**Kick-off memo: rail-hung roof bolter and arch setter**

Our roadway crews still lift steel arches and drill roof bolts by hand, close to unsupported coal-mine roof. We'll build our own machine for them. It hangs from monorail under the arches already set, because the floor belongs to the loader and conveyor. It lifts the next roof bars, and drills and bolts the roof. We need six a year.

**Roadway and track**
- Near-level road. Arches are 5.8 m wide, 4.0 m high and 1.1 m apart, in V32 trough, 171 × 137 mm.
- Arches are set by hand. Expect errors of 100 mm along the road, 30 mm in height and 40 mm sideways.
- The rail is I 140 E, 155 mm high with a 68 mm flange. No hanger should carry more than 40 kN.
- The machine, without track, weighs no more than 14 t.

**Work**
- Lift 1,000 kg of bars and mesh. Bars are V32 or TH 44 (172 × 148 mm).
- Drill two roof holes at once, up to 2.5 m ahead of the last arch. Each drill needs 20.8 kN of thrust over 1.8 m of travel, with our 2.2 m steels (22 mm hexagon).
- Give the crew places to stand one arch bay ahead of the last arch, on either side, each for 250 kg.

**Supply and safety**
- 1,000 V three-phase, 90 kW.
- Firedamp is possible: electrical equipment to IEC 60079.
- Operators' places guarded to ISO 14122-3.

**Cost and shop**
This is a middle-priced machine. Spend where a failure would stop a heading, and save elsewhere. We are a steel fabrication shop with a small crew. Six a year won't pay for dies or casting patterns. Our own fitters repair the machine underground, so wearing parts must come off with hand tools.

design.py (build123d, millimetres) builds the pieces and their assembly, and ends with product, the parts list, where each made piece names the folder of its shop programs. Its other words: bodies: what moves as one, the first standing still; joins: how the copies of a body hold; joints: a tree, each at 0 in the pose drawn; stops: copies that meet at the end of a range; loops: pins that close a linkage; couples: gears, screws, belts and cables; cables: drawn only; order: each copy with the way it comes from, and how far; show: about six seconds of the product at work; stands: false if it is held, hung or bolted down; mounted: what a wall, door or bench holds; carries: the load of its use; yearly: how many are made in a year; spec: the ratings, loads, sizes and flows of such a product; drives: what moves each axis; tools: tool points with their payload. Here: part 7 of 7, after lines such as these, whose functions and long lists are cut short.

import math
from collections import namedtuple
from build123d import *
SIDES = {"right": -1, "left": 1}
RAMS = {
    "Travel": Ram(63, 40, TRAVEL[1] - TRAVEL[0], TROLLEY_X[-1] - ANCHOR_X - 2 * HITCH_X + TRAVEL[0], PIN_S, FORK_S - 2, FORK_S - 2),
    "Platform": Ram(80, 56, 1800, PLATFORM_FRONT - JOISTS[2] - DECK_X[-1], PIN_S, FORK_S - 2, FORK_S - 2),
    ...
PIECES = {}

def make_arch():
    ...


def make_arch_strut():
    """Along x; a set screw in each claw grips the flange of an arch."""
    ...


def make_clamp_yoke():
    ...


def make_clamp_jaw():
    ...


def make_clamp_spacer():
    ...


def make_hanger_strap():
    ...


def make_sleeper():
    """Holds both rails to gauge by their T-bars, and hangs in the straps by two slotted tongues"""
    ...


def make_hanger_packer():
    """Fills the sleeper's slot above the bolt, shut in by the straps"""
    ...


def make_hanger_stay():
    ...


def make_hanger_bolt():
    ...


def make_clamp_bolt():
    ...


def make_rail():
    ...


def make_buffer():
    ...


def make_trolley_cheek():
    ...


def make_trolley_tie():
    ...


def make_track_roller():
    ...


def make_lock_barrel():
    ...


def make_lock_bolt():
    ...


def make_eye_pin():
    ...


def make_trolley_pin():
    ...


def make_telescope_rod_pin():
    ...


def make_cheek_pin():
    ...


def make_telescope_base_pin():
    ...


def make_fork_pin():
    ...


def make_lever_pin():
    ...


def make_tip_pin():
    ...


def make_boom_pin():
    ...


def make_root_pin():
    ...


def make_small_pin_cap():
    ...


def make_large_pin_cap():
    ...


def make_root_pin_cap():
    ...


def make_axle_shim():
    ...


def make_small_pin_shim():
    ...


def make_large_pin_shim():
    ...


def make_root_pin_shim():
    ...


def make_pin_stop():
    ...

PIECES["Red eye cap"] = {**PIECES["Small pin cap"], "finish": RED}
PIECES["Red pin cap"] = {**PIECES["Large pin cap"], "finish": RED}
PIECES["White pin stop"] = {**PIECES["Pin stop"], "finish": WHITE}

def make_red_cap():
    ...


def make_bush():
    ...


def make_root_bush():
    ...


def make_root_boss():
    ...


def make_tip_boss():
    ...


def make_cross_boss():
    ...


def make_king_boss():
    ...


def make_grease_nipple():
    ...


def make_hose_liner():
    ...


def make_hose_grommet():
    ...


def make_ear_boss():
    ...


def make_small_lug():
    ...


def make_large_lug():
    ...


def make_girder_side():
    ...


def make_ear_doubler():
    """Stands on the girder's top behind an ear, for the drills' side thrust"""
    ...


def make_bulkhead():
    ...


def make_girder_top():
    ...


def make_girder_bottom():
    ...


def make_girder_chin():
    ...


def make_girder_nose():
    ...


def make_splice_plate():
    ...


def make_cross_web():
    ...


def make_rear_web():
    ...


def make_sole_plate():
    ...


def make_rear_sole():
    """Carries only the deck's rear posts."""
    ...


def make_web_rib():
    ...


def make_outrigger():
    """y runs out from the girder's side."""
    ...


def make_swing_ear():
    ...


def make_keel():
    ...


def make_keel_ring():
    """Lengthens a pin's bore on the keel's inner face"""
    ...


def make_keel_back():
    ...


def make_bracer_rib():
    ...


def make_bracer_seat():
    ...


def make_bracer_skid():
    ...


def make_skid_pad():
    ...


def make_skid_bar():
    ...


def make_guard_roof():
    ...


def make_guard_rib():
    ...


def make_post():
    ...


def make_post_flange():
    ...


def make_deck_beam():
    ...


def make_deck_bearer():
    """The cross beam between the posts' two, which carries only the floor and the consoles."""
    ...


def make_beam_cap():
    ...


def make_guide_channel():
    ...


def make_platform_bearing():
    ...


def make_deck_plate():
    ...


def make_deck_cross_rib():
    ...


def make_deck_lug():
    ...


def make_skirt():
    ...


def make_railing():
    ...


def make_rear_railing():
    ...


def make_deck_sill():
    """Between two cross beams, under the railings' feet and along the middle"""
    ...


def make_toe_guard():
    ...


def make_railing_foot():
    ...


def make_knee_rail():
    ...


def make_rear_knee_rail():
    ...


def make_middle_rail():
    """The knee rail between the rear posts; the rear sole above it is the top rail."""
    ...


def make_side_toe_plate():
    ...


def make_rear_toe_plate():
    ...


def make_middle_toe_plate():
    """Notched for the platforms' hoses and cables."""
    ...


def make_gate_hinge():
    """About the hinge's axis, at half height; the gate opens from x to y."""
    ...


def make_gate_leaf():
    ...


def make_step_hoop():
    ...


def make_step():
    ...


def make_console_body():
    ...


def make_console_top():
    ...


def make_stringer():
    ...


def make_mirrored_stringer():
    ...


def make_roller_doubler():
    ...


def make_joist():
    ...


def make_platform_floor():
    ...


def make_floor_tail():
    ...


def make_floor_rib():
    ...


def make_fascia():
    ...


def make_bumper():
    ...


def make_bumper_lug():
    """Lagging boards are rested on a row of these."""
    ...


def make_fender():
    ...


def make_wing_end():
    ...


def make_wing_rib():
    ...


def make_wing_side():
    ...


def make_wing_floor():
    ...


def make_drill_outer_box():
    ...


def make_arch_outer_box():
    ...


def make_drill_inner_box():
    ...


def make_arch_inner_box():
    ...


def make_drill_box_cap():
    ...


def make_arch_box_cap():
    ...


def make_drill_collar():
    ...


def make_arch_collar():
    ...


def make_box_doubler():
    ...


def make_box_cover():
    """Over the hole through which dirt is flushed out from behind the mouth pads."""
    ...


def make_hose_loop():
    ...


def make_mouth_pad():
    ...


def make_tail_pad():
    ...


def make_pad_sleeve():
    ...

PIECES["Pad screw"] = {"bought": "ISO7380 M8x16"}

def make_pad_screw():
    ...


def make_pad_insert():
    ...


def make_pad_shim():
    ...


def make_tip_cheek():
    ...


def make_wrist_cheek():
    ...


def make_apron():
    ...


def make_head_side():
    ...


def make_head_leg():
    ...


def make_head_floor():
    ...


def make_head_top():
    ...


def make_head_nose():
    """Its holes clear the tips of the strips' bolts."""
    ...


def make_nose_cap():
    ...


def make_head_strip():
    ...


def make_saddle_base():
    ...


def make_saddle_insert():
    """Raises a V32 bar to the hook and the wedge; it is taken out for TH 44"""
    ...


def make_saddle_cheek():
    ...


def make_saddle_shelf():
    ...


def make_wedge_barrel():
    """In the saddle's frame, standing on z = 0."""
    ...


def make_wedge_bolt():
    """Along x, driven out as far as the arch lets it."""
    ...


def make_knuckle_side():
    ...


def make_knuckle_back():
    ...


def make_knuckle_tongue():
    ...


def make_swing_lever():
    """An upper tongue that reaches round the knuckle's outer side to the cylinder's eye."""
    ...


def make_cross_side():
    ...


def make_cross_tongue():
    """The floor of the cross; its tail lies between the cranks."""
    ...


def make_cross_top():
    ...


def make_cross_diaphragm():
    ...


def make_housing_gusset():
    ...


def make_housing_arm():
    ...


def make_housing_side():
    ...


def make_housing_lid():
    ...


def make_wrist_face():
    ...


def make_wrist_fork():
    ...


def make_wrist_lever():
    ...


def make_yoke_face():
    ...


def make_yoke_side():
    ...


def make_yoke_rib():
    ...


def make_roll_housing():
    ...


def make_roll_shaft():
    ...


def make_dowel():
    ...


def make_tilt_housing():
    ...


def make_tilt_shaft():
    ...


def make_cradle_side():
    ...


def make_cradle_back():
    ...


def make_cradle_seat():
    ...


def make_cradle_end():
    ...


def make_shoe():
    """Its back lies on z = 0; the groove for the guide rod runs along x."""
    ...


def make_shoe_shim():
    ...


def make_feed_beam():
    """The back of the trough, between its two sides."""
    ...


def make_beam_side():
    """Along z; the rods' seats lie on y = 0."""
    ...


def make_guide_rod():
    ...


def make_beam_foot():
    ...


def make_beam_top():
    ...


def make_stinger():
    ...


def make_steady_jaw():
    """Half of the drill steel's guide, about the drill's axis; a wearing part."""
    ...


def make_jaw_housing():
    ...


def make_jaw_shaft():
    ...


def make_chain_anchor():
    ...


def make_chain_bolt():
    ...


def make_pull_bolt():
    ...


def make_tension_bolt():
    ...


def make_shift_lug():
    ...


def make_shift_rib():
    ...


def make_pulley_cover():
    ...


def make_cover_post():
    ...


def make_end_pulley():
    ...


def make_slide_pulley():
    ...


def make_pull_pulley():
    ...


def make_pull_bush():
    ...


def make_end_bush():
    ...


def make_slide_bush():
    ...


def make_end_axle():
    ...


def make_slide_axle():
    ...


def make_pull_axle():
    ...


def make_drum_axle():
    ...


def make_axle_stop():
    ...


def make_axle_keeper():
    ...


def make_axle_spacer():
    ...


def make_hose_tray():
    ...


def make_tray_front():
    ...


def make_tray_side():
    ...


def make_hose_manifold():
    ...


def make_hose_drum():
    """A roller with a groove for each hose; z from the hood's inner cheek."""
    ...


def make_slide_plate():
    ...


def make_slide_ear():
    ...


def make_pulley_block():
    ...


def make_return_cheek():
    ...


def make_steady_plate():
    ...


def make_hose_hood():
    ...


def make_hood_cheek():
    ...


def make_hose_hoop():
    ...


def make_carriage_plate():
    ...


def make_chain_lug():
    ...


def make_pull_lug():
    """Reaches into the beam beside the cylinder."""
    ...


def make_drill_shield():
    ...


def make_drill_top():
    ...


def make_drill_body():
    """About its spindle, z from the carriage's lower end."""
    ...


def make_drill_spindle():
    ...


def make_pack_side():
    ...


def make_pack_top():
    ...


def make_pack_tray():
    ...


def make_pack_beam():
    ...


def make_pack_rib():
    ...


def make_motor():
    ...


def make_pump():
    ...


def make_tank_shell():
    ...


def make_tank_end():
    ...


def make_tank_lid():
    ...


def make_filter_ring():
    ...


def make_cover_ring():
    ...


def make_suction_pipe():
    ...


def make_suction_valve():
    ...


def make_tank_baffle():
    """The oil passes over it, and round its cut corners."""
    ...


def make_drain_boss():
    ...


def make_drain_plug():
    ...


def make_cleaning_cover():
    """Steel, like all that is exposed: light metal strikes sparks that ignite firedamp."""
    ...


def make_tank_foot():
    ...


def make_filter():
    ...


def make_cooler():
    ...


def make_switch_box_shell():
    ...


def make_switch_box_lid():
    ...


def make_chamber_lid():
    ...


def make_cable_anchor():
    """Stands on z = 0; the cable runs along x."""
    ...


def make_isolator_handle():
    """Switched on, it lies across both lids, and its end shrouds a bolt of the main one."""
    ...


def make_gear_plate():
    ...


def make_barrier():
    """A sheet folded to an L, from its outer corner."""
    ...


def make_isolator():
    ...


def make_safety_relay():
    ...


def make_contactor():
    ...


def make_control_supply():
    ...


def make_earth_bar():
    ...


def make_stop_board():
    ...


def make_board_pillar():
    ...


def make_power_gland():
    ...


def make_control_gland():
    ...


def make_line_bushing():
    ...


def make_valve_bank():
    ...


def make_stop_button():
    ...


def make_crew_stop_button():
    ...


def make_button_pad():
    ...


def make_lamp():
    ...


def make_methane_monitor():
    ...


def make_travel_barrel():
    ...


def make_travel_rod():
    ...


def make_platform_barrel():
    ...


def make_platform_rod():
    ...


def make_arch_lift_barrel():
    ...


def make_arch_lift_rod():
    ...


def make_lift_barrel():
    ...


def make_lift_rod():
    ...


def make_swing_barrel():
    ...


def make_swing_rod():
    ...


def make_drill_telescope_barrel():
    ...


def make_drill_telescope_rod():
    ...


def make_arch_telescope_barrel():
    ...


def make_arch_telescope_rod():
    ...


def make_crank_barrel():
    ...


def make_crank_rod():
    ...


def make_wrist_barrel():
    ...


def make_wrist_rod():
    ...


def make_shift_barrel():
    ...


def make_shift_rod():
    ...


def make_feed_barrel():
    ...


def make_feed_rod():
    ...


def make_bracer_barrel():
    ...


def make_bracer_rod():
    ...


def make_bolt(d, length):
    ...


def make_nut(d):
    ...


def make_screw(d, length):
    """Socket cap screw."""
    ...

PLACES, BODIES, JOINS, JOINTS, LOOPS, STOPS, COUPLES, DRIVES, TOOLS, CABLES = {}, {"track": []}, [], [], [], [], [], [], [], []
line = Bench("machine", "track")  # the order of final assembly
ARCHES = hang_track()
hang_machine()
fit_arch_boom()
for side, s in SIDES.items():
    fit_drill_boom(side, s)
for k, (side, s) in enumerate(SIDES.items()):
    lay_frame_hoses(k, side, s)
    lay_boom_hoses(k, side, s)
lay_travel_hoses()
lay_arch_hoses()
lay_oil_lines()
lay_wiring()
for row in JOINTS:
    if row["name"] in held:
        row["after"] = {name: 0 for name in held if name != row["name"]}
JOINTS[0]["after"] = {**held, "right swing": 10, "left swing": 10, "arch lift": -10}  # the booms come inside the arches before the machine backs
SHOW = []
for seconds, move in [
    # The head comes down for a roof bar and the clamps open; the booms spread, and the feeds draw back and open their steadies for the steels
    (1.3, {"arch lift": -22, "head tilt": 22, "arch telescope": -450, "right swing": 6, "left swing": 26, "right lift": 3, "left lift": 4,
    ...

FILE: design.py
for name in PLACES:
    kind, _, size = name.partition(" M")
    if kind in ("Bolt", "Screw", "Nut"):
        PIECES[name] = {"bought": {"Bolt": "ISO4017", "Screw": "ISO4762", "Nut": "ISO4032"}[kind] + " M" + size}


def copies(name, part):
    return [place * part for place in PLACES[name]]


if __name__ == "__main__":
    assembly = Compound(children=[
        *copies("Arch", make_arch()),  # Arch
        *copies("Arch strut", make_arch_strut()),  # Arch strut
        *copies("Clamp yoke", make_clamp_yoke()),  # Clamp yoke
        *copies("Clamp jaw", make_clamp_jaw()),  # Clamp jaw
        *copies("Clamp spacer", make_clamp_spacer()),  # Clamp spacer
        *copies("Hanger strap", make_hanger_strap()),  # Hanger strap
        *copies("Sleeper", make_sleeper()),  # Sleeper
        *copies("Hanger packer", make_hanger_packer()),  # Hanger packer
        *copies("Hanger stay", make_hanger_stay()),  # Hanger stay
        *copies("Hanger bolt", make_hanger_bolt()),  # Hanger bolt
        *copies("Clamp bolt", make_clamp_bolt()),  # Clamp bolt
        *copies("Rail", make_rail()),  # Rail
        *copies("Buffer", make_buffer()),  # Buffer
        *copies("Trolley cheek", make_trolley_cheek()),  # Trolley cheek
        *copies("Trolley tie", make_trolley_tie()),  # Trolley tie
        *copies("Track roller", make_track_roller()),  # Track roller
        *copies("Lock barrel", make_lock_barrel()),  # Lock barrel
        *copies("Lock bolt", make_lock_bolt()),  # Lock bolt
        *copies("Eye pin", make_eye_pin()),  # Eye pin
        *copies("Trolley pin", make_trolley_pin()),  # Trolley pin
        *copies("Telescope rod pin", make_telescope_rod_pin()),  # Telescope rod pin
        *copies("Cheek pin", make_cheek_pin()),  # Cheek pin
        *copies("Telescope base pin", make_telescope_base_pin()),  # Telescope base pin
        *copies("Fork pin", make_fork_pin()),  # Fork pin
        *copies("Lever pin", make_lever_pin()),  # Lever pin
        *copies("Tip pin", make_tip_pin()),  # Tip pin
        *copies("Boom pin", make_boom_pin()),  # Boom pin
        *copies("Root pin", make_root_pin()),  # Root pin
        *copies("Small pin cap", make_small_pin_cap()),  # Small pin cap
        *copies("Large pin cap", make_large_pin_cap()),  # Large pin cap
        *copies("Root pin cap", make_root_pin_cap()),  # Root pin cap
        *copies("Axle shim", make_axle_shim()),  # Axle shim
        *copies("Small pin shim", make_small_pin_shim()),  # Small pin shim
        *copies("Large pin shim", make_large_pin_shim()),  # Large pin shim
        *copies("Root pin shim", make_root_pin_shim()),  # Root pin shim
        *copies("Pin stop", make_pin_stop()),  # Pin stop
        *copies("Red eye cap", make_small_pin_cap()),  # Red eye cap
        *copies("Red pin cap", make_large_pin_cap()),  # Red pin cap
        *copies("White pin stop", make_pin_stop()),  # White pin stop
        *copies("Red cap", make_red_cap()),  # Red cap
        *copies("Bush", make_bush()),  # Bush
        *copies("Root bush", make_root_bush()),  # Root bush
        *copies("Root boss", make_root_boss()),  # Root boss
        *copies("Tip boss", make_tip_boss()),  # Tip boss
        *copies("Cross boss", make_cross_boss()),  # Cross boss
        *copies("King boss", make_king_boss()),  # King boss
        *copies("Grease nipple", make_grease_nipple()),  # Grease nipple
        *copies("Hose liner", make_hose_liner()),  # Hose liner
        *copies("Hose grommet", make_hose_grommet()),  # Hose grommet
        *copies("Ear boss", make_ear_boss()),  # Ear boss
        *copies("Small lug", make_small_lug()),  # Small lug
        *copies("Large lug", make_large_lug()),  # Large lug
        *copies("Girder side", make_girder_side()),  # Girder side
        *copies("Ear doubler", make_ear_doubler()),  # Ear doubler
        *copies("Bulkhead", make_bulkhead()),  # Bulkhead
        *copies("Girder top", make_girder_top()),  # Girder top
        *copies("Girder bottom", make_girder_bottom()),  # Girder bottom
        *copies("Girder chin", make_girder_chin()),  # Girder chin
        *copies("Girder nose", make_girder_nose()),  # Girder nose
        *copies("Splice plate", make_splice_plate()),  # Splice plate
        *copies("Cross web", make_cross_web()),  # Cross web
        *copies("Rear web", make_rear_web()),  # Rear web
        *copies("Sole plate", make_sole_plate()),  # Sole plate
        *copies("Rear sole", make_rear_sole()),  # Rear sole
        *copies("Web rib", make_web_rib()),  # Web rib
        *copies("Outrigger", make_outrigger()),  # Outrigger
        *copies("Swing ear", make_swing_ear()),  # Swing ear
        *copies("Keel", make_keel()),  # Keel
        *copies("Keel ring", make_keel_ring()),  # Keel ring
        *copies("Keel back", make_keel_back()),  # Keel back
        *copies("Bracer rib", make_bracer_rib()),  # Bracer rib
        *copies("Bracer seat", make_bracer_seat()),  # Bracer seat
        *copies("Bracer skid", make_bracer_skid()),  # Bracer skid
        *copies("Skid pad", make_skid_pad()),  # Skid pad
        *copies("Skid bar", make_skid_bar()),  # Skid bar
        *copies("Guard roof", make_guard_roof()),  # Guard roof
        *copies("Guard rib", make_guard_rib()),  # Guard rib
        *copies("Post", make_post()),  # Post
        *copies("Post flange", make_post_flange()),  # Post flange
        *copies("Deck beam", make_deck_beam()),  # Deck beam
        *copies("Deck bearer", make_deck_bearer()),  # Deck bearer
        *copies("Beam cap", make_beam_cap()),  # Beam cap
        *copies("Guide channel", make_guide_channel()),  # Guide channel
        *copies("Platform bearing", make_platform_bearing()),  # Platform bearing
        *copies("Deck plate", make_deck_plate()),  # Deck plate
        *copies("Deck cross rib", make_deck_cross_rib()),  # Deck cross rib
        *copies("Deck lug", make_deck_lug()),  # Deck lug
        *copies("Skirt", make_skirt()),  # Skirt
        *copies("Railing", make_railing()),  # Railing
        *copies("Rear railing", make_rear_railing()),  # Rear railing
        *copies("Deck sill", make_deck_sill()),  # Deck sill
        *copies("Toe guard", make_toe_guard()),  # Toe guard
        *copies("Railing foot", make_railing_foot()),  # Railing foot
        *copies("Knee rail", make_knee_rail()),  # Knee rail
        *copies("Rear knee rail", make_rear_knee_rail()),  # Rear knee rail
        *copies("Middle rail", make_middle_rail()),  # Middle rail
        *copies("Side toe plate", make_side_toe_plate()),  # Side toe plate
        *copies("Rear toe plate", make_rear_toe_plate()),  # Rear toe plate
        *copies("Middle toe plate", make_middle_toe_plate()),  # Middle toe plate
        *copies("Gate hinge", make_gate_hinge()),  # Gate hinge
        *copies("Gate leaf", make_gate_leaf()),  # Gate leaf
        *copies("Step hoop", make_step_hoop()),  # Step hoop
        *copies("Step", make_step()),  # Step
        *copies("Console body", make_console_body()),  # Console body
        *copies("Console top", make_console_top()),  # Console top
        *copies("Stringer", make_stringer()),  # Stringer
        *copies("Mirrored stringer", make_mirrored_stringer()),  # Mirrored stringer
        *copies("Roller doubler", make_roller_doubler()),  # Roller doubler
        *copies("Joist", make_joist()),  # Joist
        *copies("Platform floor", make_platform_floor()),  # Platform floor
        *copies("Floor tail", make_floor_tail()),  # Floor tail
        *copies("Floor rib", make_floor_rib()),  # Floor rib
        *copies("Fascia", make_fascia()),  # Fascia
        *copies("Bumper", make_bumper()),  # Bumper
        *copies("Bumper lug", make_bumper_lug()),  # Bumper lug
        *copies("Fender", make_fender()),  # Fender
        *copies("Wing end", make_wing_end()),  # Wing end
        *copies("Wing rib", make_wing_rib()),  # Wing rib
        *copies("Wing side", make_wing_side()),  # Wing side
        *copies("Wing floor", make_wing_floor()),  # Wing floor
        *copies("Drill outer box", make_drill_outer_box()),  # Drill outer box
        *copies("Arch outer box", make_arch_outer_box()),  # Arch outer box
        *copies("Drill inner box", make_drill_inner_box()),  # Drill inner box
        *copies("Arch inner box", make_arch_inner_box()),  # Arch inner box
        *copies("Drill box cap", make_drill_box_cap()),  # Drill box cap
        *copies("Arch box cap", make_arch_box_cap()),  # Arch box cap
        *copies("Drill collar", make_drill_collar()),  # Drill collar
        *copies("Arch collar", make_arch_collar()),  # Arch collar
        *copies("Box doubler", make_box_doubler()),  # Box doubler
        *copies("Box cover", make_box_cover()),  # Box cover
        *copies("Hose loop", make_hose_loop()),  # Hose loop
        *copies("Mouth pad", make_mouth_pad()),  # Mouth pad
        *copies("Tail pad", make_tail_pad()),  # Tail pad
        *copies("Pad sleeve", make_pad_sleeve()),  # Pad sleeve
        *copies("Pad screw", make_pad_screw()),  # Pad screw
        *copies("Pad insert", make_pad_insert()),  # Pad insert
        *copies("Pad shim", make_pad_shim()),  # Pad shim
        *copies("Tip cheek", make_tip_cheek()),  # Tip cheek
        *copies("Wrist cheek", make_wrist_cheek()),  # Wrist cheek
        *copies("Apron", make_apron()),  # Apron
        *copies("Head side", make_head_side()),  # Head side
        *copies("Head leg", make_head_leg()),  # Head leg
        *copies("Head floor", make_head_floor()),  # Head floor
        *copies("Head top", make_head_top()),  # Head top
        *copies("Head nose", make_head_nose()),  # Head nose
        *copies("Nose cap", make_nose_cap()),  # Nose cap
        *copies("Head strip", make_head_strip()),  # Head strip
        *copies("Saddle base", make_saddle_base()),  # Saddle base
        *copies("Saddle insert", make_saddle_insert()),  # Saddle insert
        *copies("Saddle cheek", make_saddle_cheek()),  # Saddle cheek
        *copies("Saddle shelf", make_saddle_shelf()),  # Saddle shelf
        *copies("Wedge barrel", make_wedge_barrel()),  # Wedge barrel
        *copies("Wedge bolt", make_wedge_bolt()),  # Wedge bolt
        *copies("Knuckle side", make_knuckle_side()),  # Knuckle side
        *copies("Knuckle back", make_knuckle_back()),  # Knuckle back
        *copies("Knuckle tongue", make_knuckle_tongue()),  # Knuckle tongue
        *copies("Swing lever", make_swing_lever()),  # Swing lever
        *copies("Cross side", make_cross_side()),  # Cross side
        *copies("Cross tongue", make_cross_tongue()),  # Cross tongue
        *copies("Cross top", make_cross_top()),  # Cross top
        *copies("Cross diaphragm", make_cross_diaphragm()),  # Cross diaphragm
        *copies("Housing gusset", make_housing_gusset()),  # Housing gusset
        *copies("Housing arm", make_housing_arm()),  # Housing arm
        *copies("Housing side", make_housing_side()),  # Housing side
        *copies("Housing lid", make_housing_lid()),  # Housing lid
        *copies("Wrist face", make_wrist_face()),  # Wrist face
        *copies("Wrist fork", make_wrist_fork()),  # Wrist fork
        *copies("Wrist lever", make_wrist_lever()),  # Wrist lever
        *copies("Yoke face", make_yoke_face()),  # Yoke face
        *copies("Yoke side", make_yoke_side()),  # Yoke side
        *copies("Yoke rib", make_yoke_rib()),  # Yoke rib
        *copies("Roll housing", make_roll_housing()),  # Roll housing
        *copies("Roll shaft", make_roll_shaft()),  # Roll shaft
        *copies("Dowel", make_dowel()),  # Dowel
        *copies("Tilt housing", make_tilt_housing()),  # Tilt housing
        *copies("Tilt shaft", make_tilt_shaft()),  # Tilt shaft
        *copies("Cradle side", make_cradle_side()),  # Cradle side
        *copies("Cradle back", make_cradle_back()),  # Cradle back
        *copies("Cradle seat", make_cradle_seat()),  # Cradle seat
        *copies("Cradle end", make_cradle_end()),  # Cradle end
        *copies("Shoe", make_shoe()),  # Shoe
        *copies("Shoe shim", make_shoe_shim()),  # Shoe shim
        *copies("Feed beam", make_feed_beam()),  # Feed beam
        *copies("Beam side", make_beam_side()),  # Beam side
        *copies("Guide rod", make_guide_rod()),  # Guide rod
        *copies("Beam foot", make_beam_foot()),  # Beam foot
        *copies("Beam top", make_beam_top()),  # Beam top
        *copies("Stinger", make_stinger()),  # Stinger
        *copies("Steady jaw", make_steady_jaw()),  # Steady jaw
        *copies("Jaw housing", make_jaw_housing()),  # Jaw housing
        *copies("Jaw shaft", make_jaw_shaft()),  # Jaw shaft
        *copies("Chain anchor", make_chain_anchor()),  # Chain anchor
        *copies("Chain bolt", make_chain_bolt()),  # Chain bolt
        *copies("Pull bolt", make_pull_bolt()),  # Pull bolt
        *copies("Tension bolt", make_tension_bolt()),  # Tension bolt
        *copies("Shift lug", make_shift_lug()),  # Shift lug
        *copies("Shift rib", make_shift_rib()),  # Shift rib
        *copies("Pulley cover", make_pulley_cover()),  # Pulley cover
        *copies("Cover post", make_cover_post()),  # Cover post
        *copies("End pulley", make_end_pulley()),  # End pulley
        *copies("Slide pulley", make_slide_pulley()),  # Slide pulley
        *copies("Pull pulley", make_pull_pulley()),  # Pull pulley
        *copies("Pull bush", make_pull_bush()),  # Pull bush
        *copies("End bush", make_end_bush()),  # End bush
        *copies("Slide bush", make_slide_bush()),  # Slide bush
        *copies("End axle", make_end_axle()),  # End axle
        *copies("Slide axle", make_slide_axle()),  # Slide axle
        *copies("Pull axle", make_pull_axle()),  # Pull axle
        *copies("Drum axle", make_drum_axle()),  # Drum axle
        *copies("Axle stop", make_axle_stop()),  # Axle stop
        *copies("Axle keeper", make_axle_keeper()),  # Axle keeper
        *copies("Axle spacer", make_axle_spacer()),  # Axle spacer
        *copies("Hose tray", make_hose_tray()),  # Hose tray
        *copies("Tray front", make_tray_front()),  # Tray front
        *copies("Tray side", make_tray_side()),  # Tray side
        *copies("Hose manifold", make_hose_manifold()),  # Hose manifold
        *copies("Hose drum", make_hose_drum()),  # Hose drum
        *copies("Slide plate", make_slide_plate()),  # Slide plate
        *copies("Slide ear", make_slide_ear()),  # Slide ear
        *copies("Pulley block", make_pulley_block()),  # Pulley block
        *copies("Return cheek", make_return_cheek()),  # Return cheek
        *copies("Steady plate", make_steady_plate()),  # Steady plate
        *copies("Hose hood", make_hose_hood()),  # Hose hood
        *copies("Hood cheek", make_hood_cheek()),  # Hood cheek
        *copies("Hose hoop", make_hose_hoop()),  # Hose hoop
        *copies("Carriage plate", make_carriage_plate()),  # Carriage plate
        *copies("Chain lug", make_chain_lug()),  # Chain lug
        *copies("Pull lug", make_pull_lug()),  # Pull lug
        *copies("Drill shield", make_drill_shield()),  # Drill shield
        *copies("Drill top", make_drill_top()),  # Drill top
        *copies("Drill body", make_drill_body()),  # Drill body
        *copies("Drill spindle", make_drill_spindle()),  # Drill spindle
        *copies("Pack side", make_pack_side()),  # Pack side
        *copies("Pack top", make_pack_top()),  # Pack top
        *copies("Pack tray", make_pack_tray()),  # Pack tray
        *copies("Pack beam", make_pack_beam()),  # Pack beam
        *copies("Pack rib", make_pack_rib()),  # Pack rib
        *copies("Motor", make_motor()),  # Motor
        *copies("Pump", make_pump()),  # Pump
        *copies("Tank shell", make_tank_shell()),  # Tank shell
        *copies("Tank end", make_tank_end()),  # Tank end
        *copies("Tank lid", make_tank_lid()),  # Tank lid
        *copies("Filter ring", make_filter_ring()),  # Filter ring
        *copies("Cover ring", make_cover_ring()),  # Cover ring
        *copies("Suction pipe", make_suction_pipe()),  # Suction pipe
        *copies("Suction valve", make_suction_valve()),  # Suction valve
        *copies("Tank baffle", make_tank_baffle()),  # Tank baffle
        *copies("Drain boss", make_drain_boss()),  # Drain boss
        *copies("Drain plug", make_drain_plug()),  # Drain plug
        *copies("Cleaning cover", make_cleaning_cover()),  # Cleaning cover
        *copies("Tank foot", make_tank_foot()),  # Tank foot
        *copies("Filter", make_filter()),  # Filter
        *copies("Cooler", make_cooler()),  # Cooler
        *copies("Switch box shell", make_switch_box_shell()),  # Switch box shell
        *copies("Switch box lid", make_switch_box_lid()),  # Switch box lid
        *copies("Chamber lid", make_chamber_lid()),  # Chamber lid
        *copies("Cable anchor", make_cable_anchor()),  # Cable anchor
        *copies("Isolator handle", make_isolator_handle()),  # Isolator handle
        *copies("Gear plate", make_gear_plate()),  # Gear plate
        *copies("Barrier", make_barrier()),  # Barrier
        *copies("Isolator", make_isolator()),  # Isolator
        *copies("Safety relay", make_safety_relay()),  # Safety relay
        *copies("Contactor", make_contactor()),  # Contactor
        *copies("Control supply", make_control_supply()),  # Control supply
        *copies("Earth bar", make_earth_bar()),  # Earth bar
        *copies("Stop board", make_stop_board()),  # Stop board
        *copies("Board pillar", make_board_pillar()),  # Board pillar
        *copies("Power gland", make_power_gland()),  # Power gland
        *copies("Control gland", make_control_gland()),  # Control gland
        *copies("Line bushing", make_line_bushing()),  # Line bushing
        *copies("Valve bank", make_valve_bank()),  # Valve bank
        *copies("Stop button", make_stop_button()),  # Stop button
        *copies("Crew stop button", make_crew_stop_button()),  # Crew stop button
        *copies("Button pad", make_button_pad()),  # Button pad
        *copies("Lamp", make_lamp()),  # Lamp
        *copies("Methane monitor", make_methane_monitor()),  # Methane monitor
        *copies("Travel barrel", make_travel_barrel()),  # Travel barrel
        *copies("Travel rod", make_travel_rod()),  # Travel rod
        *copies("Platform barrel", make_platform_barrel()),  # Platform barrel
        *copies("Platform rod", make_platform_rod()),  # Platform rod
        *copies("Arch lift barrel", make_arch_lift_barrel()),  # Arch lift barrel
        *copies("Arch lift rod", make_arch_lift_rod()),  # Arch lift rod
        *copies("Lift barrel", make_lift_barrel()),  # Lift barrel
        *copies("Lift rod", make_lift_rod()),  # Lift rod
        *copies("Swing barrel", make_swing_barrel()),  # Swing barrel
        *copies("Swing rod", make_swing_rod()),  # Swing rod
        *copies("Drill telescope barrel", make_drill_telescope_barrel()),  # Drill telescope barrel
        *copies("Drill telescope rod", make_drill_telescope_rod()),  # Drill telescope rod
        *copies("Arch telescope barrel", make_arch_telescope_barrel()),  # Arch telescope barrel
        *copies("Arch telescope rod", make_arch_telescope_rod()),  # Arch telescope rod
        *copies("Crank barrel", make_crank_barrel()),  # Crank barrel
        *copies("Crank rod", make_crank_rod()),  # Crank rod
        *copies("Wrist barrel", make_wrist_barrel()),  # Wrist barrel
        *copies("Wrist rod", make_wrist_rod()),  # Wrist rod
        *copies("Shift barrel", make_shift_barrel()),  # Shift barrel
        *copies("Shift rod", make_shift_rod()),  # Shift rod
        *copies("Feed barrel", make_feed_barrel()),  # Feed barrel
        *copies("Feed rod", make_feed_rod()),  # Feed rod
        *copies("Bracer barrel", make_bracer_barrel()),  # Bracer barrel
        *copies("Bracer rod", make_bracer_rod()),  # Bracer rod
        *copies("Bolt M8x25", make_bolt(8, 25)),  # Bolt M8x25
        *copies("Bolt M10x16", make_bolt(10, 16)),  # Bolt M10x16
        *copies("Bolt M10x20", make_bolt(10, 20)),  # Bolt M10x20
        *copies("Bolt M10x25", make_bolt(10, 25)),  # Bolt M10x25
        *copies("Bolt M10x35", make_bolt(10, 35)),  # Bolt M10x35
        *copies("Bolt M12x20", make_bolt(12, 20)),  # Bolt M12x20
        *copies("Bolt M12x25", make_bolt(12, 25)),  # Bolt M12x25
        *copies("Bolt M12x30", make_bolt(12, 30)),  # Bolt M12x30
        *copies("Bolt M12x35", make_bolt(12, 35)),  # Bolt M12x35
        *copies("Bolt M12x45", make_bolt(12, 45)),  # Bolt M12x45
        *copies("Bolt M12x60", make_bolt(12, 60)),  # Bolt M12x60
        *copies("Bolt M12x80", make_bolt(12, 80)),  # Bolt M12x80
        *copies("Bolt M12x150", make_bolt(12, 150)),  # Bolt M12x150
        *copies("Bolt M16x40", make_bolt(16, 40)),  # Bolt M16x40
        *copies("Bolt M16x45", make_bolt(16, 45)),  # Bolt M16x45
        *copies("Bolt M16x65", make_bolt(16, 65)),  # Bolt M16x65
        *copies("Bolt M20x45", make_bolt(20, 45)),  # Bolt M20x45
        *copies("Bolt M20x50", make_bolt(20, 50)),  # Bolt M20x50
        *copies("Bolt M20x55", make_bolt(20, 55)),  # Bolt M20x55
        *copies("Bolt M20x65", make_bolt(20, 65)),  # Bolt M20x65
        *copies("Bolt M20x75", make_bolt(20, 75)),  # Bolt M20x75
        *copies("Nut M12", make_nut(12)),  # Nut M12
        *copies("Nut M16", make_nut(16)),  # Nut M16
        *copies("Nut M20", make_nut(20)),  # Nut M20
        *copies("Nut M24", make_nut(24)),  # Nut M24
        *copies("Screw M3x20", make_screw(3, 20)),  # Screw M3x20
        *copies("Screw M6x10", make_screw(6, 10)),  # Screw M6x10
        *copies("Screw M6x16", make_screw(6, 16)),  # Screw M6x16
        *copies("Screw M6x20", make_screw(6, 20)),  # Screw M6x20
        *copies("Screw M8x16", make_screw(8, 16)),  # Screw M8x16
        *copies("Screw M8x25", make_screw(8, 25)),  # Screw M8x25
        *copies("Screw M8x80", make_screw(8, 80)),  # Screw M8x80
    ])

product = {
    "name": "Rail-hung arch setter and roof bolter",
    "yearly": 6,
    "pieces": PIECES,
    "bodies": BODIES,
    "joins": JOINS,
    "joints": JOINTS,
    "stops": STOPS,
    "loops": LOOPS,
    "couples": COUPLES,
    "drives": DRIVES,
    "tools": TOOLS,
    "cables": CABLES,
    "order": line.steps,
    "show": SHOW,
    "mounted": ARCHES,
    "stands": False,
    "carries": [{"on": ["Saddle cheek-1", "Saddle cheek-2", "Saddle cheek-3", "Saddle cheek-4"], "newtons": 10000},
                {"on": ["Platform floor-4"], "newtons": 2500}],
    "spec": {
        "grams": 15_000_000,
        "volts": 1000,
        "watts": 90000,
        "work": [{"drive": f"{side} feed", "by": "fluid", "out": f"{side} carriage", "travel": 2 * RAMS["Feed"].stroke, "newtons": 20800,
                  "rated": 50000} for side in SIDES],
    },
}
